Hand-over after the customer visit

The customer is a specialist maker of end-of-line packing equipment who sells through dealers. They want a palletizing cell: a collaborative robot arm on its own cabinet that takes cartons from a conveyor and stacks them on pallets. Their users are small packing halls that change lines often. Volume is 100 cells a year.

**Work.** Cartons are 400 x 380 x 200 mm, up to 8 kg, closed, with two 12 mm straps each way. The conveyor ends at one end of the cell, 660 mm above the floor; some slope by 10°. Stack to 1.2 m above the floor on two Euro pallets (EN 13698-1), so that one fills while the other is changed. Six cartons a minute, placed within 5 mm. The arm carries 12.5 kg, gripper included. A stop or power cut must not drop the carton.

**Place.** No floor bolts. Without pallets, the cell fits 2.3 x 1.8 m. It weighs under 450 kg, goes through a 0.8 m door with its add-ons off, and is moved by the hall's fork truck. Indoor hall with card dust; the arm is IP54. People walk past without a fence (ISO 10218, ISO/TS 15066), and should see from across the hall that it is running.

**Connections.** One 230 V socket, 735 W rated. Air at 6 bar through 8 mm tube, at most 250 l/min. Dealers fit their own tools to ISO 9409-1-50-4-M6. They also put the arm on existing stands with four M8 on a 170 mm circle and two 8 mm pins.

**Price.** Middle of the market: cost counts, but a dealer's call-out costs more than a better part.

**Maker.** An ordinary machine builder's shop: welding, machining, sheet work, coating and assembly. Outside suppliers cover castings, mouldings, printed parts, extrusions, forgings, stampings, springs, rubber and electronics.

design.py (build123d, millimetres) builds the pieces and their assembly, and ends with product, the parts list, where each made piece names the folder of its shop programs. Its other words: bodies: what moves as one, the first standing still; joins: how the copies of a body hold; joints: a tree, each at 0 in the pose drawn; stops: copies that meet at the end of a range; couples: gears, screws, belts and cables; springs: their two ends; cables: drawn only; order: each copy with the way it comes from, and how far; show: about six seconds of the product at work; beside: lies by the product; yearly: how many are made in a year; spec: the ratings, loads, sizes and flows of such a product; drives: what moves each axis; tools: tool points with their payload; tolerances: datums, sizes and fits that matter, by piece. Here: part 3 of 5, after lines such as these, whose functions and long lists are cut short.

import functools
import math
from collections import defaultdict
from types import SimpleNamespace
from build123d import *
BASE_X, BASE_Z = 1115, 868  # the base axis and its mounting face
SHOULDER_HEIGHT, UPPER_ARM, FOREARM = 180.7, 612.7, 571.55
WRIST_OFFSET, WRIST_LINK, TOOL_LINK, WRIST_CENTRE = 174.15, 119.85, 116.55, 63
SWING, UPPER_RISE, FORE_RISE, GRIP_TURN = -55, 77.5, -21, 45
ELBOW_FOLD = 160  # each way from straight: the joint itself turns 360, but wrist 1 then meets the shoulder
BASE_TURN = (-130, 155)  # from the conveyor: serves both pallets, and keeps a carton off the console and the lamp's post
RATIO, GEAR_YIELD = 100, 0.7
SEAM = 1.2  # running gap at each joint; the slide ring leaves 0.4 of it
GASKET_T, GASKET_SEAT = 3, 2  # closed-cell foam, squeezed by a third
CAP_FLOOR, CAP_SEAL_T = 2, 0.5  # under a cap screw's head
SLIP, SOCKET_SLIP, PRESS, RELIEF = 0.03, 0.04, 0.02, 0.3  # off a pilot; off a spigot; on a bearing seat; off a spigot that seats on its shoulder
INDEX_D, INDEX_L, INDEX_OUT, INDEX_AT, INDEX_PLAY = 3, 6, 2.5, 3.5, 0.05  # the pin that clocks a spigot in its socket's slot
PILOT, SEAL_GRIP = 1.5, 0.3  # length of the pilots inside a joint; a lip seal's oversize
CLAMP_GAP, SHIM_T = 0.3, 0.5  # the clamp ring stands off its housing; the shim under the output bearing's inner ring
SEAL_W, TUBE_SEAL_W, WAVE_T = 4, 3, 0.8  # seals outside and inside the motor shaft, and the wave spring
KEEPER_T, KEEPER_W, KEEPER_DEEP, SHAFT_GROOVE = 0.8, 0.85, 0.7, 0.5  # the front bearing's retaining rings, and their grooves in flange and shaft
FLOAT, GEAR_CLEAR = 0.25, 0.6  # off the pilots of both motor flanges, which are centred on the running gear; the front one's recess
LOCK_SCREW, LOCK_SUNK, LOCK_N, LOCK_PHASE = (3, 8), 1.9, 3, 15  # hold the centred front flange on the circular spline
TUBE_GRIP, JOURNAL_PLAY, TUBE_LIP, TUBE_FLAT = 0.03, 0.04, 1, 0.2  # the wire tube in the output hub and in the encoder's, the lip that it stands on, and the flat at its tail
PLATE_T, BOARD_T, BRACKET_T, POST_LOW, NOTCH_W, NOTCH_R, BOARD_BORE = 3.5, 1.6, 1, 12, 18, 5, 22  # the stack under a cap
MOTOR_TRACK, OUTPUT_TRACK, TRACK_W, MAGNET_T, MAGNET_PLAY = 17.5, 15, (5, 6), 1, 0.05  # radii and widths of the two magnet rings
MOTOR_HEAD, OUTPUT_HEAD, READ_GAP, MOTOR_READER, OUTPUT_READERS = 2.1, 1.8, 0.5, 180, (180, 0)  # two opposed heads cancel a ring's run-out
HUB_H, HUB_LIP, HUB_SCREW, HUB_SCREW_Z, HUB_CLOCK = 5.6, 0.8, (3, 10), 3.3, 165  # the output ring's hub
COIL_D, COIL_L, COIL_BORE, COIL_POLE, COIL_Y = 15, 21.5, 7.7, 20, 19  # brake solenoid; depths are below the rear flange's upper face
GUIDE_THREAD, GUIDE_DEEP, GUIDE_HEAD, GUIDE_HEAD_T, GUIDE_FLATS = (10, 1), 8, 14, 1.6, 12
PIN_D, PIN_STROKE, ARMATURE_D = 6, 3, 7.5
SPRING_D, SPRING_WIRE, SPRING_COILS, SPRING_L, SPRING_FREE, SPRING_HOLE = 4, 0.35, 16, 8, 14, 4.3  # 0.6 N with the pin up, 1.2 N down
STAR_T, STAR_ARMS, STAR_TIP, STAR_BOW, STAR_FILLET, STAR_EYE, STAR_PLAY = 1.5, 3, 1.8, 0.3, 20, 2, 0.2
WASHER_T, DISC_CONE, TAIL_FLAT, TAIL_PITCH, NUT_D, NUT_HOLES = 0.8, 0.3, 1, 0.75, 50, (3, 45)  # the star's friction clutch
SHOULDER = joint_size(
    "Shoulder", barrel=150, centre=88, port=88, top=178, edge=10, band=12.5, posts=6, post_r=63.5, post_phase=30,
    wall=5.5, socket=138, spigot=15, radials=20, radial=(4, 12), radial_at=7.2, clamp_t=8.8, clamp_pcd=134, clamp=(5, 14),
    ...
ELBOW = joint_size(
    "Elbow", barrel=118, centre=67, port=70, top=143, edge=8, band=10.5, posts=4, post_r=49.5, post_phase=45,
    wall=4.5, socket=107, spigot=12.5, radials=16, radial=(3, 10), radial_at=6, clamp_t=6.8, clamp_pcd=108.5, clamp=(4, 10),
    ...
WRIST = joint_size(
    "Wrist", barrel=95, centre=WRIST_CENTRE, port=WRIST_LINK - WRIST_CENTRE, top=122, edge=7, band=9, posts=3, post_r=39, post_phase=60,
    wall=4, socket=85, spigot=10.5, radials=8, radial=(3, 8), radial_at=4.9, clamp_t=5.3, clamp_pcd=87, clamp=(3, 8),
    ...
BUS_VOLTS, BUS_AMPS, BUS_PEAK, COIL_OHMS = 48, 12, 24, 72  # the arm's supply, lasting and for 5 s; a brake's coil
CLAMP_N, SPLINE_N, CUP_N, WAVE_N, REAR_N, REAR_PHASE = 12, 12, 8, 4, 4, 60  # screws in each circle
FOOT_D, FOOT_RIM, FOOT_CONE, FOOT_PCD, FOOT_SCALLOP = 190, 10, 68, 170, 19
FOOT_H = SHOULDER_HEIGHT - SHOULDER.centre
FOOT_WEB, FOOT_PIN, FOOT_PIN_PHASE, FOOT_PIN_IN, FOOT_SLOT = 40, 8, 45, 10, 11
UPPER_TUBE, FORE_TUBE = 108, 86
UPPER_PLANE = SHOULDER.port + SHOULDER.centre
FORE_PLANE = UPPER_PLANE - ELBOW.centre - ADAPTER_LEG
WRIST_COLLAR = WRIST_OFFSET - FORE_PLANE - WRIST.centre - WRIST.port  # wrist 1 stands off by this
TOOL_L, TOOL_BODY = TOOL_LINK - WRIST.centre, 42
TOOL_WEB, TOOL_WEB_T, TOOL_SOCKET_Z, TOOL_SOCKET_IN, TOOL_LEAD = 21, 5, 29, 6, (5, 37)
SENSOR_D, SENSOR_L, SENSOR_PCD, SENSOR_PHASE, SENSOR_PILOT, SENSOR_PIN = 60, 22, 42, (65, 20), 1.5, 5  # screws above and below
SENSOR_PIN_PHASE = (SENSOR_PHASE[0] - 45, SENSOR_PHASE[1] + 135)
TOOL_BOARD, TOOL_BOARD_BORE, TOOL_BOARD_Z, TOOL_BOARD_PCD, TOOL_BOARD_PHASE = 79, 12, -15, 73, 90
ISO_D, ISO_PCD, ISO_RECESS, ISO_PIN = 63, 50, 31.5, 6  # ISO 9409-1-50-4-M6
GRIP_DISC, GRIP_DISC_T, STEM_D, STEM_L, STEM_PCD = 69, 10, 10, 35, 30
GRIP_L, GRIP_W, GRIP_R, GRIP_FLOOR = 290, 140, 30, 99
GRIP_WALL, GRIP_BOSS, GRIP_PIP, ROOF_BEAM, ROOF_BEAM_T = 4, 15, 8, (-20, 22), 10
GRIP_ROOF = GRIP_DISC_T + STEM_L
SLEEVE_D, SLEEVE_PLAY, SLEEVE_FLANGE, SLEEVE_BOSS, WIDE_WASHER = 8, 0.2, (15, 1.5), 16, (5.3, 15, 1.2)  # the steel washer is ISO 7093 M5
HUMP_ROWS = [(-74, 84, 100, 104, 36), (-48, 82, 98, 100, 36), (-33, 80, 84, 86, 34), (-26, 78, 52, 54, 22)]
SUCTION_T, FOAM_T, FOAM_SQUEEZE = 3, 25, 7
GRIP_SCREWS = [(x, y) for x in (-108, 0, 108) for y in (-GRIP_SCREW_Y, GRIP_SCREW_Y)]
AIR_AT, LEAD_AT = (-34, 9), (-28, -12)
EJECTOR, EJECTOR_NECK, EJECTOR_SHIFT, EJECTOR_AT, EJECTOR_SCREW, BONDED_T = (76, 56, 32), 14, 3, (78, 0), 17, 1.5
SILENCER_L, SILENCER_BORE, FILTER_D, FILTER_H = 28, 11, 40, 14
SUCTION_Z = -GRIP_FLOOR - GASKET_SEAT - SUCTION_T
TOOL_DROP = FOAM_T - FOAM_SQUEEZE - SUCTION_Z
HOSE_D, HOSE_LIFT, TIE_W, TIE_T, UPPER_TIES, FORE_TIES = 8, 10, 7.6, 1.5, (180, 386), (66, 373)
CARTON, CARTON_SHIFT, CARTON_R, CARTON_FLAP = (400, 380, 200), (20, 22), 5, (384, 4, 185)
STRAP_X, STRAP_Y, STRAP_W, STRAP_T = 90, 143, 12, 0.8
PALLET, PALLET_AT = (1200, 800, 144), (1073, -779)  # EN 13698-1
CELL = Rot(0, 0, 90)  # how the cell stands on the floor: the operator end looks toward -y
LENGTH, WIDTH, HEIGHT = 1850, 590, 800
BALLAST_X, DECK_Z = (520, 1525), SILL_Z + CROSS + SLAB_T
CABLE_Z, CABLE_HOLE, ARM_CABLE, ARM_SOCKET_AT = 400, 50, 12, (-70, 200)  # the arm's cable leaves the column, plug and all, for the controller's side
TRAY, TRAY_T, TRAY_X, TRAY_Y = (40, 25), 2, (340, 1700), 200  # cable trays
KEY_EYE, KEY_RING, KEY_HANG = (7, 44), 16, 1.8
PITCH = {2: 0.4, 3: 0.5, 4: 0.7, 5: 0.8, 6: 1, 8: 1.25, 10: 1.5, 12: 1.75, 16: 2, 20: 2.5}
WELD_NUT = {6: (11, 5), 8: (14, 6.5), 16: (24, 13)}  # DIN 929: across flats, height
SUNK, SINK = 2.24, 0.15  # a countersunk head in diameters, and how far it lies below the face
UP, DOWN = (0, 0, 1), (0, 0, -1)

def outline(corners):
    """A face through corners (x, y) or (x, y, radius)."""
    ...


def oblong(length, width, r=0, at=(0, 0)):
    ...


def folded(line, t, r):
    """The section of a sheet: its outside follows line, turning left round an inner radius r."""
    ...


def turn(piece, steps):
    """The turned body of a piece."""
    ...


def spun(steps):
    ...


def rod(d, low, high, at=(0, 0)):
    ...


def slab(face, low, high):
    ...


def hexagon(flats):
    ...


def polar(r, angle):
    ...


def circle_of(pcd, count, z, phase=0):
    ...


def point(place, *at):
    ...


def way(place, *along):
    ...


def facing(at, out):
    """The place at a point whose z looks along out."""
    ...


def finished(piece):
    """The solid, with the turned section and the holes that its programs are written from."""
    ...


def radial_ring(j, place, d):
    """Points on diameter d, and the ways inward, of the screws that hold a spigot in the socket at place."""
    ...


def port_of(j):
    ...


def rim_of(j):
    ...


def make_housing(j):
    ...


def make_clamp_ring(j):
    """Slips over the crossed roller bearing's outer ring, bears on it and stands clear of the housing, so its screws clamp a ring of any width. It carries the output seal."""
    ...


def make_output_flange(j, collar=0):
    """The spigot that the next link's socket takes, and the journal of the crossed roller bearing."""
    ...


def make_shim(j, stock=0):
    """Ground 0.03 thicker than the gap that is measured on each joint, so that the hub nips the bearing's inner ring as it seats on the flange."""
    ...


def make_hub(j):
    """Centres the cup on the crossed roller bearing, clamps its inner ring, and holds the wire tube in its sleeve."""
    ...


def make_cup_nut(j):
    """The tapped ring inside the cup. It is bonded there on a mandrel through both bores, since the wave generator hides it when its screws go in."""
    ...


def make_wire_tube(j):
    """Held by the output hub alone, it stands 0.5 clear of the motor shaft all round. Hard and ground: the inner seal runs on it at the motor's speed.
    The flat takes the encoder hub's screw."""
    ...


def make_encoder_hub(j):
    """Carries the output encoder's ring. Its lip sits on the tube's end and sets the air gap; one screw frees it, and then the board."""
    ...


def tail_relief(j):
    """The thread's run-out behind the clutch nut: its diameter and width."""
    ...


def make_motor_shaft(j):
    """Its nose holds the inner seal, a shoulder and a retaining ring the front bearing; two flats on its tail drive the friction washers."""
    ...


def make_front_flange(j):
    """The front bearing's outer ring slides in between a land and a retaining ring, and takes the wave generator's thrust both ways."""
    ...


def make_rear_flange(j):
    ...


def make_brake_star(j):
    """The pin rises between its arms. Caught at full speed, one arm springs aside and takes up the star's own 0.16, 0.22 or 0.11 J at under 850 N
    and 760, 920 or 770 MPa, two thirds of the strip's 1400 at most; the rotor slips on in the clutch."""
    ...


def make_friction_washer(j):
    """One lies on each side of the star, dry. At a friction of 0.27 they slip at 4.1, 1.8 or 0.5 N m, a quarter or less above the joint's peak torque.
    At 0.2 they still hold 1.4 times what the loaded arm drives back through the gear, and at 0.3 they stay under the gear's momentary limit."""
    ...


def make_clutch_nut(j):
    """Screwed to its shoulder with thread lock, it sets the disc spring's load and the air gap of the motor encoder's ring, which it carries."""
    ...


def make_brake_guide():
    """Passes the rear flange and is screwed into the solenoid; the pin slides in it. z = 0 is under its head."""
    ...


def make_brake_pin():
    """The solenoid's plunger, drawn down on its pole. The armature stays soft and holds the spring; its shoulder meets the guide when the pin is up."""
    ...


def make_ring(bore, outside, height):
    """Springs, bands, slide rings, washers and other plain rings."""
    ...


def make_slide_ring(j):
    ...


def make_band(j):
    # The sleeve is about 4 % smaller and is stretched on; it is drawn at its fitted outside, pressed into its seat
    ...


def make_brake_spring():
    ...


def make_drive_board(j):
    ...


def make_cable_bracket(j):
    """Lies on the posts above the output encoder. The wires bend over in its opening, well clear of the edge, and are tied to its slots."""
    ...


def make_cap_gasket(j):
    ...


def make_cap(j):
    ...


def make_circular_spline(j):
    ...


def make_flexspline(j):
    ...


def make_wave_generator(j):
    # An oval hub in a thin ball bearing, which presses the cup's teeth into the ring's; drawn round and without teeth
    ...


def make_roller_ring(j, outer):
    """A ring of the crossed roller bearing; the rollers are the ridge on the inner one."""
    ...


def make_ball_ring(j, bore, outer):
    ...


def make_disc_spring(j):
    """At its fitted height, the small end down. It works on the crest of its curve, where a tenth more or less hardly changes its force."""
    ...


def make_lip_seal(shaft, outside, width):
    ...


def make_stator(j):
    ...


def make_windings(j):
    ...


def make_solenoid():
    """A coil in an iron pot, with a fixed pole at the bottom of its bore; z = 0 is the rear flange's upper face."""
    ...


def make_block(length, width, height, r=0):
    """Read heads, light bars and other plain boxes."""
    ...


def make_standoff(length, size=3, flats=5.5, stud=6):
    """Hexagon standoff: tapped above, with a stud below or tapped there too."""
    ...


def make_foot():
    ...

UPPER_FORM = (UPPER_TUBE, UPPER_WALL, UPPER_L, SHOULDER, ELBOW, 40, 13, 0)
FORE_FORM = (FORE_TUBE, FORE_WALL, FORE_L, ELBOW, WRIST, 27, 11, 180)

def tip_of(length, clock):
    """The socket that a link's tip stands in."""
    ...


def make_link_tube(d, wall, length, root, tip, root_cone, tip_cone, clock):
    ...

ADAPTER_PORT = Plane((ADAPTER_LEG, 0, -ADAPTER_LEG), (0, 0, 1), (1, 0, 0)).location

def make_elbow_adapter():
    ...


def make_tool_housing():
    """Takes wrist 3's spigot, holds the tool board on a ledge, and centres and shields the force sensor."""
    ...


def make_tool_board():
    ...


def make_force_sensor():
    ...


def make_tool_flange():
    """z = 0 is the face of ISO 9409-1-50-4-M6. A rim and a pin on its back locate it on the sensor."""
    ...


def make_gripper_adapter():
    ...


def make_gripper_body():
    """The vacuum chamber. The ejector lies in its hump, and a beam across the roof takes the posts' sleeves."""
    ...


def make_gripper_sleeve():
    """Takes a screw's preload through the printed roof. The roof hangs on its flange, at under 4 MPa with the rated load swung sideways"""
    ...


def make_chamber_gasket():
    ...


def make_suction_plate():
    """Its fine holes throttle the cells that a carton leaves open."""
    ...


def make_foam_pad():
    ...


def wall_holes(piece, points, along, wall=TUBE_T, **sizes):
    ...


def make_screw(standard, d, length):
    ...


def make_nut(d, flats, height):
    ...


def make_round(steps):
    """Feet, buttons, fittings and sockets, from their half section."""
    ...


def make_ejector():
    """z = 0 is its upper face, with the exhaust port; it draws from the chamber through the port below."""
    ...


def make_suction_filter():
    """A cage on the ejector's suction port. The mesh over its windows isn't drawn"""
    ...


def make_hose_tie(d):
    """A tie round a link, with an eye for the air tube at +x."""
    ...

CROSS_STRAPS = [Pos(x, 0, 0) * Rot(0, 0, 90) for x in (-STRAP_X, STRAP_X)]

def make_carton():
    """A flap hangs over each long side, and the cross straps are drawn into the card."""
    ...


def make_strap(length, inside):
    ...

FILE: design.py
def make_pallet():
    length, width, high = PALLET
    board, wide, slim, step = 22, 145, 100, 1.5
    with BuildPart() as pallet:
        for y, w in ((0, wide), ((width - slim) / 2, slim), ((slim - width) / 2, slim)):
            add(slab(oblong(length, w, at=(0, y)), 0, board))
            add([slab(oblong(wide - 4 * step, w - 4 * step, at=(k * (length - wide) / 2, y)), board, high - 2 * board) for k in (-1, 0, 1)])
        add([slab(oblong(wide - 2 * step, width - 2 * step, at=(k * (length - wide) / 2, 0)), high - 2 * board, high - board) for k in (-1, 0, 1)])
        add([slab(oblong(length, slim if k % 2 else wide, at=(0, k * (width - wide) / 4)), high - board, high) for k in range(-2, 3)])
        nails = [(k * (length - wide) / 2 + x, row * (width - wide) / 4 + y * (slim if row % 2 else wide)) for k in (-1, 0, 1) for row in range(-2, 3) for x, y in ((-40, -0.25), (-40, 0.25), (35, 0))]
        add([rod(8, high - 1.5, high, p) for p in nails], mode=Mode.SUBTRACT)  # the sunk heads of its nails
    return finished(pallet)


def make_tube_plug(width, high, wall, r):
    """Its ribs are drawn as the tube has bent them over."""
    inset = lambda by: oblong(width - 2 * by, high - 2 * by, max(r - by, 0.5))
    with BuildPart() as plug:
        extrude(inset(0), 3)
        extrude(inset(wall + 1.2), -8)
        add([slab(inset(wall), z, z + 0.9) for z in (-2.5, -5, -7.5)])
        extrude(inset(wall + 2.8), -8, mode=Mode.SUBTRACT)
    return finished(plug)


def make_levelling_foot():
    with BuildPart() as foot:
        turn(foot, [(0, 0), (60, 0), (60, 4), (22, 6.5), (16, 6.5), (16, 72, 1), (0, 72)])
        add(slab(hexagon(24), 6, 11.5))
    return finished(foot)


def make_cable_tray():
    """Along x, at its place in the cabinet's length."""
    (width, high), (start, end) = TRAY, TRAY_X
    with BuildPart() as tray:
        extrude(Plane.YZ.offset(start) * folded([(-width / 2, high), (-width / 2, 0), (width / 2, 0), (width / 2, high)], TRAY_T, 1), end - start)
        wall_holes(tray, [(x, 0, TRAY_T) for x in (BASE_X, *BALLAST_X)], DOWN, TRAY_T, d=8)
    return finished(tray)


def make_ring_terminal():
    """The wire leaves along +x."""
    with BuildPart() as terminal:
        with BuildSketch():
            Circle(6)
            Rectangle(12, 3.4, align=(Align.MIN, Align.CENTER))
            Circle(3.2, mode=Mode.SUBTRACT)
        extrude(amount=0.8)
        add(spun([(0, 11), (4.9, 11), (4.9, 21.5), (2.4, 21.5), (2.4, 16), (0, 16)]).moved(facing((0, 0, 2), (1, 0, 0))))
    return finished(terminal)


def make_key_switch():
    with BuildPart() as switch:
        turn(switch, [(0, -44), (21, -44), (21, -12), (22, -12), (22, 0), (28, 0), (26, 22, 1.5), (0, 22)])
        extrude(Plane.YZ * outline([(-4, 22), (4, 22), (4, 28), (12, 30, 3), (12, 50, 8), (-12, 50, 8), (-12, 30, 3), (-4, 28)]), 1, both=True)
        add(rod(5, -2, 2).moved(facing((0, -KEY_EYE[0], KEY_EYE[1]), (1, 0, 0))), mode=Mode.SUBTRACT)
    return finished(switch)


def make_key_ring():
    with BuildPart() as ring:
        Torus(KEY_RING / 2, 0.6)
    return finished(ring)


def make_spare_key():
    """Hangs from its eye, along -y."""
    with BuildPart() as key:
        with BuildSketch():
            add(outline([(12, 5, 6), (-12, 5, 6), (-12, -16, 3), (-4, -18), (-4, -38, 2), (4, -38, 2), (4, -18), (12, -16, 3)]))
            Circle(2.5, mode=Mode.SUBTRACT)
        extrude(amount=1, both=True)
    return finished(key)


# ---------------------------------------------------------------- where the joints stand
def heading(angle):
    return Vector(math.cos(math.radians(angle)), 0, math.sin(math.radians(angle)))


BASE = Location((BASE_X, 0, BASE_Z))


def arm_frame(at, port, cap):
    """A joint's place, from its seam and its directions in the arm's plane."""
    return BASE * Rot(0, 0, SWING) * Plane(at, port, cap).location


ASIDE, RISE, OUT = Vector(0, -1, 0), Vector(UP), heading(0)
AT_SHOULDER = RISE * SHOULDER_HEIGHT
AT_ELBOW = AT_SHOULDER + heading(UPPER_RISE) * UPPER_ARM
AT_WRIST = AT_ELBOW + heading(FORE_RISE) * FOREARM
AXES = [  # name, size, place
    ("base", SHOULDER, arm_frame(RISE * FOOT_H, ASIDE, RISE)),
    ("shoulder", SHOULDER, arm_frame(AT_SHOULDER + ASIDE * SHOULDER.port, heading(UPPER_RISE), ASIDE)),
    ("elbow", ELBOW, arm_frame(AT_ELBOW + ASIDE * (UPPER_PLANE - ELBOW.centre), -heading(UPPER_RISE), ASIDE)),
    ("wrist 1", WRIST, arm_frame(AT_WRIST + ASIDE * (FORE_PLANE + WRIST.centre), -heading(FORE_RISE), -ASIDE)),
    ("wrist 2", WRIST, arm_frame(AT_WRIST + ASIDE * WRIST_OFFSET + OUT * WRIST.centre, -ASIDE, -OUT)),
    ("wrist 3", WRIST, arm_frame(AT_WRIST + ASIDE * WRIST_OFFSET + OUT * WRIST_LINK - RISE * WRIST.centre, -OUT, RISE))]
LINKS = ["cabinet", "turret", "upper arm", "forearm", "first wrist", "second wrist", "tool"]
SEAT = [place for _, _, place in AXES]
PORT = [place * port_of(j) for _, j, place in AXES]
ADAPTER = arm_frame(AT_ELBOW + ASIDE * (UPPER_PLANE - ELBOW.centre), heading(FORE_RISE), ASIDE)
TOOL_SEAT = Location(SEAT[5].position, (0, 0, GRIP_TURN))
TOOL = TOOL_SEAT * Pos(0, 0, -TOOL_L)
OUTPUT = [BASE * Pos(0, 0, FOOT_H), PORT[0], ADAPTER, PORT[4] * Pos(0, 0, WRIST_COLLAR), PORT[5], TOOL_SEAT]  # each output, turned as its socket is
UPPER_LINK, FORE_LINK = PORT[1], ADAPTER * ADAPTER_PORT
CARRIES = [(LINKS[k + (k < 2)], LINKS[k + (k >= 2)]) for k in range(6)]  # the links of each joint's housing and output
MIDDLE = Location((LENGTH / 2, 0, 0))
SIDES = [MIDDLE, MIDDLE * Rot(0, 0, 180)]  # the near side, and the far one
SIDE_FACE = [side * Plane((0, -WIDTH / 2, 0), (1, 0, 0), (0, -1, 0)).location for side in SIDES]  # y is the height, z looks out
END_FACE = [side * Plane((-LENGTH / 2, 0, 0), (0, -1, 0), (-1, 0, 0)).location for side in SIDES]
FLIP = Rot(180, 0, 0)

# ---------------------------------------------------------------- the parts list
AL, CAST, STEEL, SHEET, BRONZE = "aluminium 6061-T6", "aluminium A356", "mild steel S235", "steel DC01", "phosphor bronze"
BLACK, GREY, BLUE, SILVER = "#1b1c20 paint", "#85837f paint", "#a5cbe3 plastic", "aluminium"
PATCH = "nylon patch"  # locks the screws that touch plastics
PIECES, MAKERS, PLACES, BODIES, JOINS = {}, {}, defaultdict(list), defaultdict(list), []


def made(name, material, finish, make, *sizes, **more):
    PIECES[name] = {"folder": name.lower().replace(" ", "_"), "material": material, "finish": finish, **more}
    MAKERS[name] = functools.cache(functools.partial(make, *sizes))
    return name


def bought(name, sold_as, material, finish, grams, make, *sizes, **more):
    PIECES[name] = {"bought": sold_as, "material": material, "finish": finish, "grams": grams, **more}
    MAKERS[name] = functools.cache(functools.partial(make, *sizes))
    return name


def standard(name, sold_as, make, *sizes, **more):
    if name not in PIECES:
        PIECES[name], MAKERS[name] = {"bought": sold_as, **more}, functools.cache(functools.partial(make, *sizes))
    return name


def screw(d, length, kind="ISO4762", lock="thread lock"):
    head = {"ISO4762": "Cap screw", "ISO10642": "Countersunk screw", "ISO7380": "Button screw", "ISO4026": "Set screw", "ISO4017": "Hexagon bolt"}[kind]
    return standard(f"{head} M{d}x{length}, {lock}", f"{kind} M{d}x{length}", make_screw, kind, d, length)


def dowel(d, length):
    return standard(f"Dowel pin {d}x{length}", f"ISO2338 {d}x{length}", make_round, [(0, 0), (d, 0, 0.1 * d), (d, length, 0.1 * d), (0, length)])


def thread(d, pitch, low, high, male=True):
    return {"male": male, "d": d, "pitch": pitch, "from": [0, 0, low], "to": [0, 0, high]}


def nut(name, sold_as, material, finish, d, pitch, flats, height):
    return name if name in PIECES else bought(name, sold_as, material, finish, round(flats**2 * height / 400, 1), make_nut, d, flats, height, threads=[thread(d, pitch, 0, height, False)])


def thin_nut(d, pitch, flats, height, material="brass", finish="nickel"):
    return nut(f"Lock nut M{d}", f"thin lock nut M{d} x {pitch}", material, finish, d, pitch, flats, height)


def weld_nut(d):
    return nut(f"Weld nut M{d}", f"hexagon weld nut M{d}, DIN 929", STEEL, "steel", d, PITCH[d], *WELD_NUT[d])


def sealing_washer(d, outside, t):
    return standard(f"Sealing washer M{d}", f"NYLON M{d}", make_ring, d + 0.3, outside, t)


def bonded_seal(d, outside, t=BONDED_T):
    name = f"Bonded seal M{d}"
    return name if name in PIECES else bought(name, f"bonded seal M{d}, {d + 0.7} x {outside} x {t}, nitrile", "zinc steel", "zinc steel", round(d / 10, 1), make_ring, d + 0.7, outside, t)


def wide_washer():
    name = "Wide washer M5"
    return name if name in PIECES else bought(name, "large washer ISO 7093 M5, {} x {} x {}".format(*WIDE_WASHER), "zinc steel", "zinc steel", 1.5, make_ring, *WIDE_WASHER)

def bushing(hole, wall):
    """Guards the edge of a hole that cables pass."""
    steps = [(hole - 2.5, -wall - 1.4), (hole - 1, -wall - 1.4), (hole + 0.7, -wall - 0.2), (hole - 0.2, -wall - 0.2), (hole - 0.2, 0), (hole + 3, 0), (hole + 3, 1, 0.5), (hole - 2.5, 1)]
    name = f"Cable bushing {hole}x{wall}"
    return name if name in PIECES else bought(name, f"snap-in bushing for a hole of {hole} in a wall of {wall}", "PA6", "black plastic", 1, make_round, steps)


def stand(piece, place, body):
    PLACES[piece].append(place)
    BODIES[body].append(f"{piece}-{len(PLACES[piece])}")
    return BODIES[body][-1]


class Bench:
    """Puts copies in their places, and keeps the order in which they go in."""

    def __init__(self, body, frame=Location(), travel=250):
        self.body, self.frame, self.travel, self.steps = body, CELL * frame, travel, []

    def step(self, names, come, travel=None, **how):
        if "path" in how:
            come, how["path"] = None, [way(self.frame, *move) for move in how["path"]]
        self.steps.append({"put": names, **({"from": way(self.frame, *come), "travel": travel or self.travel} if come and self.steps else {}), **how})

    def put(self, piece, place=Location(), come=UP, travel=None, body=None, join=(), **how):
        """One copy, or one at each place of a list; join: pairs of another copy and the kind of join."""
        names = [stand(piece, self.frame * p, body or self.body) for p in (place if isinstance(place, list) else [place])]
        self.step(names, come, travel, **how)
        JOINS.extend([name, other, kind] for name in names for other, kind in join)
        return names if isinstance(place, list) else names[0]

    def unit(self, parts, come=UP, travel=None):
        """The parts (piece, place, body) of one bought unit."""
        names = [stand(piece, self.frame * place, body or self.body) for piece, place, body in parts]
        self.step(names, come, travel)
        return names

    def screws(self, piece, points, out=UP, travel=None, on=Location(), body=None, **how):
        """Heads at points of the frame on, looking along out."""
        return self.put(piece, [on * facing(p, out) for p in points], way(on, *out), travel, body, **how)

    def take(self, name, other, come=UP, travel=None, **how):
        """What was built aside on another bench."""
        self.steps.append({"group": name, "steps": other.steps})
        self.step([f"@{name}"], come if len(self.steps) > 1 else None, travel, **how)


def motor_bearing(j, bore, ring):
    return f"Motor bearing {bore}x{bore + j.ball_ring} {ring} ring"


def list_joint_pieces(j):
    n, (spline_g, cup_g, wave_g, stack_g, copper_g, rotor_g, outer_g, inner_g) = j.name, j.grams
    gear = f"strain wave reducer, high-torque cup component set {j.gear}, {RATIO} to 1, hollow wave generator, mean load to {j.gear_mean} N m"
    made(f"{n} housing", CAST, GREY, make_housing, j)
    made(f"{n} clamp ring", AL, GREY, make_clamp_ring, j)
    output = ("steel C45", "blackened steel") if j is SHOULDER else ("aluminium 7075-T6", SILVER)
    made(f"{n} output flange", *output, make_output_flange, j)
    made(f"{n} shim", "spring steel", "steel", make_shim, j)
    made(f"{n} hub", *output, make_hub, j)
    made(f"{n} cup nut", "steel C45", "steel", make_cup_nut, j)
    made(f"{n} wire tube", "alloy steel 42CrMo4", "steel", make_wire_tube, j)
    made(f"{n} motor shaft", "alloy steel 42CrMo4", "steel", make_motor_shaft, j, threads=[thread(j.nut_thread, TAIL_PITCH, j.z_nut + tail_relief(j)[1], j.z_end)])
    made(f"{n} front flange", AL, SILVER, make_front_flange, j)
    made(f"{n} rear flange", AL, SILVER, make_rear_flange, j)
    made(f"{n} brake star", "spring steel", "steel", make_brake_star, j)
    made(f"{n} friction washer", BRONZE, BRONZE, make_friction_washer, j)
    made(f"{n} clutch nut", "aluminium 7075-T6", SILVER, make_clutch_nut, j, threads=[thread(j.nut_thread, TAIL_PITCH, 0, j.z_end - j.z_nut, False)])
    made(f"Encoder hub {j.tube}", AL, SILVER, make_encoder_hub, j)
    made(f"{n} drive board", "FR4", "green", make_drive_board, j)
    made(f"{n} cable bracket", "aluminium 5052-H32", SILVER, make_cable_bracket, j)
    made(f"{n} cap gasket", "foam", "black rubber", make_cap_gasket, j)
    made(f"{n} cap", "PC-ABS", BLUE, make_cap, j)
    made(f"{n} slide ring", "acetal (POM)", "#d5d5d0 plastic", make_slide_ring, j)
    made(f"{n} band", "rubber EPDM", "black rubber", make_band, j)
    bought(f"{n} circular spline", gear, "ductile iron", "grey steel", spline_g, make_circular_spline, j)
    bought(f"{n} flexspline", gear, "alloy steel", "steel", cup_g, make_flexspline, j)
    bought(f"{n} wave generator", gear, "bearing steel", "bright steel", wave_g, make_wave_generator, j)
    motor = f"frameless torque motor {j.stator} x {j.stack}, bore {j.rotor_bore}, {j.torque} N m, {j.kt} N m/A, {BUS_VOLTS} V, {j.rpm} rpm"
    bought(f"{n} stator", motor, "laminated silicon steel", "steel", stack_g, make_stator, j)
    bought(f"{n} windings", motor, "copper, potted", "copper", copper_g, make_windings, j)
    bought(f"{n} rotor", motor, "steel ring with neodymium magnets", "nickel", rotor_g, make_ring, j.rotor_bore, j.gap_d - 1.2, j.stack)
    roller = f"crossed roller bearing {j.roller_d} x {j.roller_od} x {j.roller_w}"
    bought(f"{n} output bearing outer ring", roller, "bearing steel", "bright steel", outer_g, make_roller_ring, j, True)
    bought(f"{n} output bearing inner ring", roller, "bearing steel", "bright steel", inner_g, make_roller_ring, j, False)
    for bore in (j.front_d, j.rear_d):
        ball, grams = f"thin section ball bearing {bore} x {bore + j.ball_ring} x {j.ball_w}, radial, shielded, clearance C3", bore * j.ball_ring * j.ball_w / 100
        bought(motor_bearing(j, bore, "outer"), ball, "bearing steel", "bright steel", round(0.65 * grams), make_ball_ring, j, bore, True)
        bought(motor_bearing(j, bore, "inner"), ball, "bearing steel", "bright steel", round(0.35 * grams), make_ball_ring, j, bore, False)
    bought(f"Retaining ring {j.front_od}", f"internal spiral retaining ring for a bore of {j.front_od}, {KEEPER_T} thick", "spring steel", "blackened steel", round(j.front_od * (j.ball_ring + 5) / 350, 1),
           make_ring, j.front_od - 0.3 * j.ball_ring, j.front_od + 2 * KEEPER_DEEP, KEEPER_T, flexible=True)
    bought(f"Shaft ring {j.front_d}", f"external spiral retaining ring for a shaft of {j.front_d}, {KEEPER_T} thick", "spring steel", "blackened steel", round(j.front_d / 30, 1),
           make_ring, j.front_d - 2 * SHAFT_GROOVE, j.front_d + 2.4, KEEPER_T, flexible=True)
    for shaft, outside, width in ((j.front_d, j.front_d + 7, SEAL_W), (j.tube, j.tube_seal, TUBE_SEAL_W)):
        bought(f"Shaft seal {shaft}", f"shaft seal {shaft} x {outside} x {width}", "rubber NBR", "black rubber", round(shaft / 12), make_lip_seal, shaft, outside, width)
    bought(f"{n} output seal", f"shaft seal {j.neck:g} x {j.roller_mid:g} x 3", "rubber NBR", "black rubber", 6, make_lip_seal, j.neck, j.roller_mid, 3)
    # The wave spring is 2 high when free, and is drawn as a plain ring of its fitted height
    bought(f"{n} wave spring", f"wave washer for a bearing of {j.rear_od}", "spring steel", "blackened steel", 1, make_ring, j.rear_od - 4, j.rear_od - 0.4, WAVE_T, flexible=True)
    disc = f"disc spring {j.disc_d} x {j.tail + 0.3:g} x {j.disc_t}, {j.disc_free} high when free, {j.disc_newtons} N at {j.disc_t + DISC_CONE:g}"
    bought(f"{n} disc spring", disc, "spring steel", "blackened steel", round(j.disc_t * j.disc_d / 8, 1), make_disc_spring, j)
    for length in (POST_LOW, j.post_high):
        bought(f"Standoff M3x{length}", f"hexagon standoff M3 x {length}, male and female", "brass", "nickel", round(0.2 * length, 1), make_standoff, length, threads=[thread(3, 0.5, -6, 0), thread(3, 0.5, length - min(length - 1.5, 10), length, False)])


for size in (SHOULDER, ELBOW, WRIST):
    list_joint_pieces(size)
made("Wrist collar flange", "aluminium 7075-T6", SILVER, make_output_flange, WRIST, WRIST_COLLAR)
made("Brake guide", BRONZE, BRONZE, make_brake_guide, threads=[thread(*GUIDE_THREAD, -GUIDE_DEEP, 0.5 - PLATE_T)])
made("Brake pin", "case-hardening steel 16MnCr5", "steel", make_brake_pin)
made("Brake spring", "spring steel", "steel", make_brake_spring)
# The board gives the 12 V coil the whole 48 V for 0.1 s, which pulls with about 3 N across the 3 mm gap, and then holds the pin on a quarter duty.
bought("Brake solenoid", f"tubular solenoid {COIL_D} x {COIL_L}, coil and pole without plunger, 12 V 2 W, {COIL_OHMS} ohm", "steel and copper", "zinc steel", 22, make_solenoid,
       threads=[thread(*GUIDE_THREAD, -GUIDE_DEEP - 0.5, -PLATE_T, False)])
for name, sold_as, r, wide in (("Motor encoder ring", "magnetic encoder ring, 16 bit", MOTOR_TRACK, TRACK_W[0]), ("Output encoder ring", "absolute magnetic encoder ring, 20 bit", OUTPUT_TRACK, TRACK_W[1])):
    bought(name, f"{sold_as}, {2 * r + wide:g} x {2 * r - wide:g} x {MAGNET_T}", "ferrite on steel", "black plastic", 3, make_ring, 2 * r - wide, 2 * r + wide, MAGNET_T)
bought("Motor encoder head", "magnetic encoder read head, SPI, 3.3 V", "epoxy", "black plastic", 0.4, make_block, 6, 8, MOTOR_HEAD)
bought("Output encoder head", "absolute magnetic encoder read head, SPI, 3.3 V", "epoxy", "black plastic", 0.3, make_block, 6, 8, OUTPUT_HEAD)
bought("Cap screw seal", "nylon sealing washer 3.2 x 6 x 0.5", "PA6", BLUE, 0.01, make_ring, 3.2, 6, CAP_SEAL_T)
JOINTS, COUPLES, DRIVES, SPRINGS, STOPS, CABLES, EARTHS = [], [], [], [], [], [], {}


# ---------------------------------------------------------------- one joint, built on its own bench
def build_rotor(name, j, place, spin, fixed):
    n, at = j.name, lambda z: Pos(0, 0, z)
    clock = Rot(0, 0, j.pin_angle + 180 / STAR_ARMS)  # the pin faces a gap of the star
    bench, front = Bench(spin, place, 120), Bench(fixed, place, 40)
    shaft = bench.put(f"{n} motor shaft", clock)
    rotor = bench.put(f"{n} rotor", at(j.z_stack), join=[(shaft, "glue")])
    bench.put(f"Shaft seal {j.tube}", at(j.z_nose + TUBE_SEAL_W) * FLIP, DOWN, join=[(shaft, "press")])
    flange = front.put(f"{n} front flange")
    inner, _ = front.unit([(motor_bearing(j, j.front_d, "inner"), at(j.z_ball), spin), (motor_bearing(j, j.front_d, "outer"), at(j.z_ball), fixed)])
    front.put(f"Retaining ring {j.front_od}", at(j.z_keeper), None, in_place="wound")
    bench.take(f"{name} front bearing", front, DOWN)
    bench.put(f"Shaft ring {j.front_d}", at(j.z_ball - KEEPER_T), None, in_place="wound")
    bench.put(f"Shaft seal {j.front_d}", at(j.z_front + GEAR_CLEAR + SEAL_W) * FLIP, DOWN, body=fixed, join=[(flange, "press")])
    JOINS.append([inner, shaft, "press"])
    wave = bench.put(f"{n} wave generator", clock * at(j.z_spline), DOWN)
    bench.screws(screw(*j.wave), circle_of(j.wave_pcd, WAVE_N, j.z_spline), DOWN, on=clock)
    return bench, shaft, rotor, wave, clock


def build_gear(name, j, place, turned, fixed, moving, rotor_bench):
    """Greased and meshed in plain view: the cup goes into the ring, and the wave generator, turning slowly, comes last.
    The shaft stands square in a fixture; the front flange is tapped over until it runs within 0.02 of the ring's axis, and is locked there."""
    n, bench = j.name, Bench(fixed, place, 120)
    _, cup = bench.unit([(f"{n} circular spline", Pos(0, 0, j.z_spline), fixed), (f"{n} flexspline", turned * Pos(0, 0, j.z_cup), moving)])
    bench.put(f"{n} cup nut", turned * Pos(0, 0, j.z_cup + j.boss_t), body=moving, join=[(cup, "glue")])
    bench.take(f"{name} motor shaft", rotor_bench)
    bench.screws(screw(*LOCK_SCREW, "ISO7380"), circle_of(j.spline_pcd, LOCK_N, j.z_shelf - LOCK_SUNK, LOCK_PHASE))
    return bench, cup


def build_brake(name, j, place, fixed):
    n, pin_at = j.name, Pos(*j.pin_at, j.z_plate)
    bench, slider = Bench(fixed, place, 60), f"{name} brake pin"
    bench.put(f"{n} rear flange")
    guide = bench.put("Brake guide", pin_at)
    pin = bench.put("Brake pin", pin_at, DOWN, body=slider)
    spring = bench.put("Brake spring", pin_at * Pos(0, 0, -COIL_POLE), DOWN)
    coil = bench.put("Brake solenoid", pin_at, DOWN)
    line = CELL * place * pin_at
    # Drawn powered: the solenoid holds the pin down. Without power the spring lifts it between the star's arms, until its shoulder meets the guide.
    JOINTS.append({"name": f"{name} brake", "type": "slide", "on": fixed, "moves": slider, "at": point(line, 0, 0, 0), "axis": way(line, *UP), "range": [0, PIN_STROKE], "holds_by": [coil, pin]})
    STOPS.extend([{"joint": f"{name} brake", "at": 0, "between": [pin, coil]}, {"joint": f"{name} brake", "at": PIN_STROKE, "between": [pin, guide]}])
    SPRINGS.append({"copy": spring, "from": [fixed, point(line, 0, 0, -COIL_POLE)], "to": [slider, point(line, 0, 0, SPRING_L - COIL_POLE)]})
    return bench


def build_clutch(bench, name, j, place, spin, clock):
    n, at = j.name, lambda z: clock * Pos(0, 0, z)
    for piece, z in (("friction washer", j.z_clutch), ("brake star", j.z_star), ("friction washer", j.z_star + STAR_T), ("disc spring", j.z_disc)):
        bench.put(f"{n} {piece}", at(z), body=spin)
    nut_bench = Bench(spin, place, 20)
    nut = nut_bench.put(f"{n} clutch nut", at(j.z_nut))
    nut_bench.put("Motor encoder ring", at(j.z_end - MAGNET_T), join=[(nut, "glue")])
    bench.take(f"{name} clutch nut", nut_bench)


def index_pin(bench, j, spigot, place, body=None):
    pin_at = place * facing(((j.socket - SOCKET_SLIP) / 2 + INDEX_OUT - INDEX_L, 0, -INDEX_AT), (1, 0, 0))
    bench.put(dowel(INDEX_D, INDEX_L), pin_at, way(place, 1, 0, 0), 20, body, join=[(spigot, "press")])


def build_joint(k):
    (name, j, place), (fixed, moving), at = AXES[k], CARRIES[k], lambda z: Pos(0, 0, z)
    n, spin, turned = j.name, f"{name} rotor", place.inverse() * OUTPUT[k]
    bench = Bench(fixed, place)
    housing = bench.put(f"{n} housing")
    stator, _ = bench.unit([(f"{n} stator", at(j.z_stack), None), (f"{n} windings", at(j.z_stack), None)])
    JOINS.append([stator, housing, "glue"])

    rotor_bench, shaft, rotor, wave, clock = build_rotor(name, j, place, spin, fixed)
    gear_bench, cup = build_gear(name, j, place, turned, fixed, moving, rotor_bench)
    bench.take(f"{name} gear", gear_bench, DOWN)
    bench.screws(screw(*j.spline), circle_of(j.spline_pcd, SPLINE_N, j.z_spline), DOWN)
    inner, _ = bench.unit([(motor_bearing(j, j.rear_d, "inner"), at(j.z_rear_ball), spin), (motor_bearing(j, j.rear_d, "outer"), at(j.z_rear_ball), fixed)])
    JOINS.append([inner, shaft, "press"])
    bench.put(f"{n} wave spring", at(j.z_rear_ball + j.ball_w))
    bench.take(f"{name} brake", build_brake(name, j, place, fixed))
    # The rear flange is centred with its screws slack, until the turning shaft drags alike all round: so it doesn't tilt the wave generator.
    bench.screws(screw(3, 10, "ISO7380"), circle_of(j.sleeve_pcd, REAR_N, j.z_plate, REAR_PHASE))
    build_clutch(bench, name, j, place, spin, clock)

    hub_bench, hub_clock = Bench(moving, OUTPUT[k], 180), Rot(0, 0, HUB_CLOCK)
    hub = hub_bench.put(f"{n} hub")
    hub_bench.put(f"{n} wire tube", turned.inverse() * hub_clock, join=[(hub, "press")])
    bench.take(f"{name} hub", hub_bench, DOWN)
    inner, _ = bench.unit([(f"{n} output bearing inner ring", at(j.z_roller), moving), (f"{n} output bearing outer ring", at(j.z_roller), fixed)], DOWN)
    ring = bench.put(f"{n} clamp ring", come=DOWN)
    bench.screws(screw(*j.clamp), circle_of(j.clamp_pcd, CLAMP_N, SEAM + j.clamp[0] + 0.3), DOWN)
    bench.put(f"{n} output seal", at(SEAM + 0.2), DOWN, join=[(ring, "press")])
    flange_bench, collar = Bench(moving, OUTPUT[k], 60), WRIST_COLLAR * (name == "wrist 1")
    flange = flange_bench.put("Wrist collar flange" if collar else f"{n} output flange")
    index_pin(flange_bench, j, flange, at(-collar))
    flange_bench.put(f"{n} slide ring")
    flange_bench.put(f"{n} shim", at(j.z_roller - SHIM_T))
    bench.take(f"{name} output", flange_bench, DOWN)
    JOINS.append([inner, flange, "press"])
    bench.screws(screw(*j.cup), circle_of(j.boss_pcd, CUP_N, j.z_hub - PILOT - j.web), DOWN, on=turned, body=moving)

    posts = lambda z: [Pos(*p) for p in circle_of(2 * j.post_r, j.posts, z, j.post_phase)]
    bench.put(f"Standoff M3x{POST_LOW}", posts(j.z_plate))
    board_bench = Bench(fixed, place * at(j.z_board), 20)
    board = board_bench.put(f"{n} drive board")
    board_bench.put("Motor encoder head", Rot(0, 0, MOTOR_READER) * Pos(MOTOR_TRACK, 0, 0) * FLIP, DOWN, join=[(board, "solder")])
    board_bench.put("Output encoder head", [Rot(0, 0, angle) * Pos(OUTPUT_TRACK, 0, BOARD_T) for angle in OUTPUT_READERS], join=[(board, "solder")])
    bench.take(f"{name} board", board_bench)
    # A joint is zeroed on a fixture that takes its flange's pin and its port's slot; the drive board stores that reading.
    encoder_bench = Bench(moving, place * hub_clock * at(j.z_track), 20)
    carrier = encoder_bench.put(f"Encoder hub {j.tube}")
    encoder_bench.put("Output encoder ring", come=DOWN, join=[(carrier, "glue")])
    bench.take(f"{name} encoder", encoder_bench)
    bench.screws(screw(*HUB_SCREW, "ISO4026"), [(j.tube / 2 - TUBE_FLAT + HUB_SCREW[1], 0, j.z_track + HUB_SCREW_Z)], (1, 0, 0), 20, hub_clock, moving)
    bench.put(f"Standoff M3x{j.post_high}", posts(j.z_parts))
    bench.put(f"{n} cable bracket", at(j.z_bracket))
    bench.put(f"{n} cap gasket", rim_of(j), join=[(housing, "glue")])  # self-adhesive

    angle = [SWING, UPPER_RISE - 90, FORE_RISE - UPPER_RISE, FORE_RISE, 0, GRIP_TURN - SWING][k]  # from the controller's zero
    low, high = {"base": BASE_TURN, "elbow": (-ELBOW_FOLD, ELBOW_FOLD)}.get(name, (-360, 360))
    hinge = {"type": "hinge", "at": point(bench.frame, 0, 0, j.z_roller + j.roller_w / 2), "axis": way(bench.frame, *UP)}
    JOINTS.extend([{"name": name, "on": LINKS[k], "moves": LINKS[k + 1], "range": [low - angle, high - angle], **hinge}, {"name": spin, "on": fixed, "moves": spin, **hinge}])
    COUPLES.append({"follows": spin, "drive": name, "ratio": RATIO if k < 2 else -RATIO, "between": [wave, cup], "unit": True})
    # The 12.5 kg include the gripper. Over the pallet and the pick place, shoulder and elbow hold them with up to 245 and 128 N m, within their lasting torque.
    # Stretched out level the shoulder needs about 290, which it may give for minutes only.
    DRIVES.append({"joint": name, "by": [stator, rotor], "rated": j.rated, "peak": j.peak, "speed": j.speed, "brake": True})
    return SimpleNamespace(bench=bench, housing=housing, flange=flange)


def close_cap(main, k):
    """Last, when the wires have been drawn through and plugged in."""
    _, j, place = AXES[k]
    bench, wells = Bench(CARRIES[k][0], place, 80), circle_of(2 * j.post_r, j.posts, j.z_bracket + BRACKET_T + CAP_FLOOR, j.post_phase)
    bench.steps = main.steps
    bench.put(f"{j.name} cap")
    bench.screws("Cap screw seal", wells)
    bench.screws(screw(3, 8, lock=PATCH), wells, on=Pos(0, 0, CAP_SEAL_T))


def close_socket(bench, j, place, socket, body):
    """The radial screws of one socket, and the band that is stretched over them."""
    for at, inward in zip(*radial_ring(j, place, j.band_seat - 2 * SINK)):
        bench.screws(screw(*j.radial, "ISO10642"), [at], tuple(-v for v in inward), 60, body=body)
    bench.put(f"{j.name} band", place * Pos(0, 0, 0.25 - j.band), None, body=body, join=[(socket, "press")], in_place="opened")


def build_link(name, form, place, body):
    _, _, length, root, tip, *_, clock = form
    bench = Bench(body, place)
    tube = bench.put(made(name, AL, SILVER, make_link_tube, *form))
    index_pin(bench, root, tube, Location())
    index_pin(bench, tip, tube, tip_of(length, clock))
    return bench, tube


def build_tool_end():
    bench, flange_bench = Bench("tool", TOOL_SEAT, 80), Bench("tool", TOOL_SEAT, 30)
    top, low, pin = -TOOL_WEB, -TOOL_WEB - SENSOR_L, dowel(SENSOR_PIN, 2 * TOOL_WEB_T)
    pin_at = lambda z, phase: Pos(*polar(SENSOR_PCD / 2, phase), z - TOOL_WEB_T)
    housing = bench.put(made("Tool housing", AL, SILVER, make_tool_housing))
    bench.put(pin, pin_at(top, SENSOR_PIN_PHASE[0]), DOWN, join=[(housing, "press")])
    sensor = f"six-axis force torque sensor {SENSOR_D} x {SENSOR_L}, 300 N, 30 N m, bears five times that, 24 V, RS-485"
    bench.put(bought("Force torque sensor", sensor, "aluminium", SILVER, 120, make_force_sensor), Pos(0, 0, low), DOWN)
    bench.screws(screw(4, 12, "ISO10642"), circle_of(SENSOR_PCD, 4, top + TOOL_WEB_T - SINK, SENSOR_PHASE[0]))
    flange = flange_bench.put(made("Tool flange", AL, SILVER, make_tool_flange), Pos(0, 0, -TOOL_L))
    flange_bench.put(pin, pin_at(low, SENSOR_PIN_PHASE[1]), join=[(flange, "press")])
    bench.take("pinned tool flange", flange_bench, DOWN)
    bench.screws(screw(4, 12), circle_of(SENSOR_PCD, 4, 7 - TOOL_L, SENSOR_PHASE[1]), DOWN)
    socket = [(4.2, -TOOL_SOCKET_IN), (8, -TOOL_SOCKET_IN), (8, 0), (10, 0), (10, 8), (7, 14), (4.2, 14)]
    bench.put(bought("Tool socket", "M8 socket, 8 poles, keyed, 24 V 1 A, with its plug", "brass", "black plastic", 8, make_round, socket, threads=[thread(8, 1, -TOOL_SOCKET_IN, 0)]),
              facing((0, -WRIST.barrel / 2, -TOOL_SOCKET_Z), (0, -1, 0)), (0, -1, 0))
    bench.put(made("Tool board", "FR4", "green", make_tool_board), Pos(0, 0, TOOL_BOARD_Z))
    bench.screws(screw(3, 6, "ISO7380"), circle_of(TOOL_BOARD_PCD, 3, TOOL_BOARD_Z + BOARD_T, TOOL_BOARD_PHASE))
    return bench, housing, flange


def build_arm(bench):
    joints = [build_joint(k) for k in range(6)]
    mount = lambda k, come: bench.take(f"{AXES[k][0]} joint", joints[k].bench, way(come, *UP), 120)
    foot_bench = Bench("cabinet", BASE, 100)
    foot = foot_bench.put(made("Foot", AL, SILVER, make_foot))
    # The arm's cable stays on the arm. Its plug is let down through the pedestal and goes into the controller, behind the side panel.
    foot_bench.put(bought("Arm cable gland", f"cable gland M20 for a cable of {ARM_CABLE}", "brass", "nickel", 30, make_round,
                          [(ARM_CABLE + 0.2, -24), (20, -24, 2), (24, -10), (24, 0), (20, 0), (20, 6), (ARM_CABLE + 0.2, 6)], threads=[thread(20, 1.5, 0, 6)]), Pos(0, 0, FOOT_WEB), DOWN)
    bench.take("foot", foot_bench)
    bench.screws(screw(8, 25), circle_of(FOOT_PCD, 4, FOOT_RIM), on=BASE)
    root_bench, upper_bench = Bench("turret"), Bench("upper arm")
    root_bench.take("base joint", joints[0].bench)
    upper_bench.take("shoulder joint", joints[1].bench)
    link_bench, upper = build_link("Upper arm tube", UPPER_FORM, UPPER_LINK, "upper arm")
    upper_bench.take("upper arm tube", link_bench, way(UPPER_LINK, *UP))
    close_socket(upper_bench, SHOULDER, PORT[1], joints[1].housing, "upper arm")
    root_bench.take("upper arm", upper_bench, way(PORT[0], *UP), 120)
    close_socket(root_bench, SHOULDER, PORT[0], joints[0].housing, "turret")
    bench.take("base and upper arm", root_bench, travel=120)
    close_socket(bench, SHOULDER, OUTPUT[0], foot, "cabinet")
    mount(2, UPPER_LINK)
    close_socket(bench, ELBOW, PORT[2], joints[2].housing, "upper arm")
    adapter = bench.put(made("Elbow adapter", CAST, GREY, make_elbow_adapter), ADAPTER, way(ADAPTER, *DOWN), body="forearm")
    close_socket(bench, ELBOW, ADAPTER, adapter, "forearm")
    link_bench, fore = build_link("Forearm tube", FORE_FORM, FORE_LINK, "forearm")
    bench.take("forearm tube", link_bench, way(FORE_LINK, *UP))
    close_socket(bench, ELBOW, FORE_LINK, adapter, "forearm")
    mount(3, FORE_LINK)
    close_socket(bench, WRIST, PORT[3], joints[3].housing, "forearm")
    for k in (4, 5):
        mount(k, PORT[k] * FLIP)
        close_socket(bench, WRIST, PORT[k], joints[k].housing, LINKS[k])
    tool_bench, housing, flange = build_tool_end()
    bench.take("tool flange", tool_bench, DOWN, 80)
    close_socket(bench, WRIST, TOOL_SEAT, housing, "tool")
    for k in range(6):
        close_cap(bench, k)
    for link, tube, d, ties, body in ((UPPER_LINK, upper, UPPER_TUBE, UPPER_TIES, "upper arm"), (FORE_LINK, fore, FORE_TUBE, FORE_TIES, "forearm")):
        tie = bought(f"Hose tie {d}", f"cable tie {TIE_W} x 370 with an eye", "PA6", "black plastic", 4, make_hose_tie, d, flexible=True)
        bench.put(tie, [link * Pos(0, 0, z) * Rot(0, 0, -90) for z in ties], None, body=body, join=[(tube, "tie")], in_place="tied")
    return flange

def build_gripper(main, flange):
    bench = Bench("tool", TOOL, 150)
    bench.steps = main.steps
    bench.put(dowel(ISO_PIN, 14), Pos(ISO_PCD / 2, 0, -7), DOWN, join=[(flange, "press")])
    bench.put(made("Gripper adapter", AL, SILVER, make_gripper_adapter), come=DOWN)
    bench.screws(screw(6, 20), circle_of(ISO_PCD, 4, -GRIP_DISC_T, 45), DOWN)
    stem = bought("Gripper post", f"round standoff M5 x {STEM_L}, male and female", "aluminium", SILVER, 7, make_round,
                  [(5, -STEM_L), (STEM_D, -STEM_L, 0.5), (STEM_D, 0, 0.5), (5, 0), (5, 5), (0, 5), (0, 15 - STEM_L), (5, 15 - STEM_L)], threads=[thread(5, 0.8, 0, 5), thread(5, 0.8, -STEM_L, 15 - STEM_L, False)])
    bench.put(stem, [Pos(*p) for p in circle_of(STEM_PCD, 4, -GRIP_DISC_T)], DOWN)
    shell, top, under = Bench("tool", TOOL, 90), HUMP_ROWS[-1][0], -GRIP_ROOF - ROOF_BEAM_T
    body = shell.put(made("Gripper body", "PA12", "#eceae4 paint", make_gripper_body))
    shell.screws(standard("Insert", "INSERT M3x6", make_round, [(3, -6), (4, -6), (4, 0), (3, 0)]), [(*p, -GRIP_FLOOR - GASKET_SEAT) for p in GRIP_SCREWS], DOWN, join=[(body, "press")])  # set with heat
    shell.put(made("Gripper sleeve", AL, SILVER, make_gripper_sleeve), [Pos(*p) for p in circle_of(STEM_PCD, 4, under)], DOWN, join=[(body, "glue")])  # the epoxy seals it
    shell.put(wide_washer(), [Pos(*p) for p in circle_of(STEM_PCD, 4, -GRIP_ROOF - WIDE_WASHER[2])])
    # Card lets about 90 l/min through the 21 cells at -40 kPa, where they hold 380 N: three times an 8 kg carton that is lifted at 5 m/s2.
    ejector = "two-stage vacuum ejector with supply and release valves and vacuum sensor, 24 V; air 210 l/min, suction 108 l/min at -40 kPa, -75 kPa at most"
    shell.put(bought("Vacuum ejector", ejector, "PBT", "grey plastic", 170, make_ejector), Pos(*EJECTOR_AT, top - GRIP_WALL), DOWN)
    shell.put(sealing_washer(4, 9, 0.8), [Pos(EJECTOR_AT[0], y, top) for y in (-EJECTOR_SCREW, EJECTOR_SCREW)])
    shell.screws(screw(4, 16, "ISO7380", PATCH), [(EJECTOR_AT[0], y, top + 0.8) for y in (-EJECTOR_SCREW, EJECTOR_SCREW)])
    shell.put(bonded_seal(16, 24), Pos(*EJECTOR_AT, top))
    # All 318 l/min leave straight through the silencer's open bore, at 56 m/s against 0.03 bar; the filter keeps the card's dust out of the nozzles.
    shell.put(bought("Silencer", f"through-flow silencer M16 x 1.5 x {SILENCER_L}, open bore {SILENCER_BORE}, felt lined", "PBT", "grey plastic", 6, make_round,
                     [(SILENCER_BORE, -SILENCER_L), (14, -SILENCER_L, 0.5), (14, -15), (16, -15), (16, 0), (24, 0), (24, 4, 1), (SILENCER_BORE, 4)], threads=[thread(16, 1.5, -15, 0)]), Pos(*EJECTOR_AT, top + BONDED_T))
    shell.put(bought("Suction filter", f"screw-in vacuum filter M20 x 1.5, {FILTER_D} x {FILTER_H}, washable mesh 50 um, 200 l/min", "PA6", "black plastic", 8, make_suction_filter, threads=[thread(20, 1.5, 0, 5)]),
              Pos(*EJECTOR_AT, top - GRIP_WALL - EJECTOR_NECK - EJECTOR[2]), DOWN)
    union = [(HOSE_D, -22), (14, -22, 1), (14, -14), (16, -14), (16, 0), (22, 0), (22, 4), (14, 4), (14, 12, 1), (HOSE_D, 12)]
    gland = [(4.2, -9), (10, -9), (10, 0), (16, 0), (16, 2), (14, 2), (14, 11, 1), (4.2, 11)]
    for name, sold_as, finish, grams, steps, d, reach, lock_nut, at in (
            ("Air fitting", "push-in bulkhead union M16 x 1 for 8 mm tube", "nickel", 24, union, 16, 14, nut("Lock nut M16x1", "thin lock nut M16 x 1", "brass", "nickel", 16, 1, 19, 3), AIR_AT),
            ("Lead gland", "cable gland M10 x 1", "black plastic", 10, gland, 10, 9, thin_nut(10, 1, 13, 3), LEAD_AT)):
        shell.put(bonded_seal(d, {16: 24, 10: 16}[d]), Pos(*at, -GRIP_ROOF))
        shell.put(bought(name, sold_as, "brass", finish, grams, make_round, steps, threads=[thread(d, 1, -reach, 0)]), Pos(*at, BONDED_T - GRIP_ROOF))
        shell.put(lock_nut, Pos(*at, -GRIP_ROOF - GRIP_WALL - 3), DOWN)
    bench.take("gripper body", shell, DOWN)
    bench.screws(bonded_seal(5, 10, 1), circle_of(STEM_PCD, 4, under - SLEEVE_FLANGE[1]), DOWN)
    bench.screws(screw(5, 25), circle_of(STEM_PCD, 4, under - SLEEVE_FLANGE[1] - 1), DOWN)
    bench.put(made("Chamber gasket", "foam", "black rubber", make_chamber_gasket), Pos(0, 0, -GRIP_FLOOR - GASKET_T), DOWN)
    plate = bench.put(made("Suction plate", "aluminium 5052-H32", "black anodised", make_suction_plate), Pos(0, 0, SUCTION_Z), DOWN)
    bench.screws(screw(3, 8, "ISO10642"), [(*p, SUCTION_Z + SINK) for p in GRIP_SCREWS], DOWN)
    bench.put(made("Foam pad", "foam", "black rubber", make_foam_pad), Pos(0, 0, SUCTION_Z - FOAM_T), DOWN, join=[(plate, "glue")])
    load = Bench("tool", TOOL * Pos(*CARTON_SHIFT, -TOOL_DROP))
    carton = load.put(bought("Carton", "filled carton 400 x 380 x 200", "card", "#c39a76 paint", 8000, make_carton, prop=True))
    for name, form, places in (("Carton cross strap", (CARTON[1], -STRAP_T), CROSS_STRAPS), ("Carton strap", (CARTON[0], 0), [Pos(0, y, 0) for y in (-STRAP_Y, STRAP_Y)])):
        load.put(bought(name, "packing strap 12 x 0.8", "PP", "white plastic", 10, make_strap, *form, prop=True, flexible=True), places, None, join=[(carton, "tie")], in_place="tied")
    bench.take("carton", load, DOWN)


# ---------------------------------------------------------------- the cabinet, built
def earth(bench, name, host, place):
    """A stud of its own, masked for coating, with lug and nut; its wire leaves along the place's x"""
    stud = bought("Earth stud", "earthing weld stud M6 x 10 with a wide flange, copper plated", STEEL, "copper", 3, make_round,
                  [(0, 0), (14, 0), (14, 1), (6, 1), (6, 10, 0.5), (0, 10)], threads=[thread(6, 1, 1.5, 10)])
    out = way(place, *UP)
    bench.put(stud, place, out, 15, join=[(host, "weld")])
    bench.put(bought("Earth terminal", "insulated ring lug for an M6 stud and an earth wire of 2.5 mm2", "copper, tinned", "tin", 1.2, make_ring_terminal), place * Pos(0, 0, 1), out, 15)
    bench.put(nut("Earth nut", "serrated lock nut M6", "zinc steel", "zinc steel", 6, 1, 10, 6), place * Pos(0, 0, 1.8), out, 15)
    EARTHS[name] = CELL.inverse() * bench.frame * place
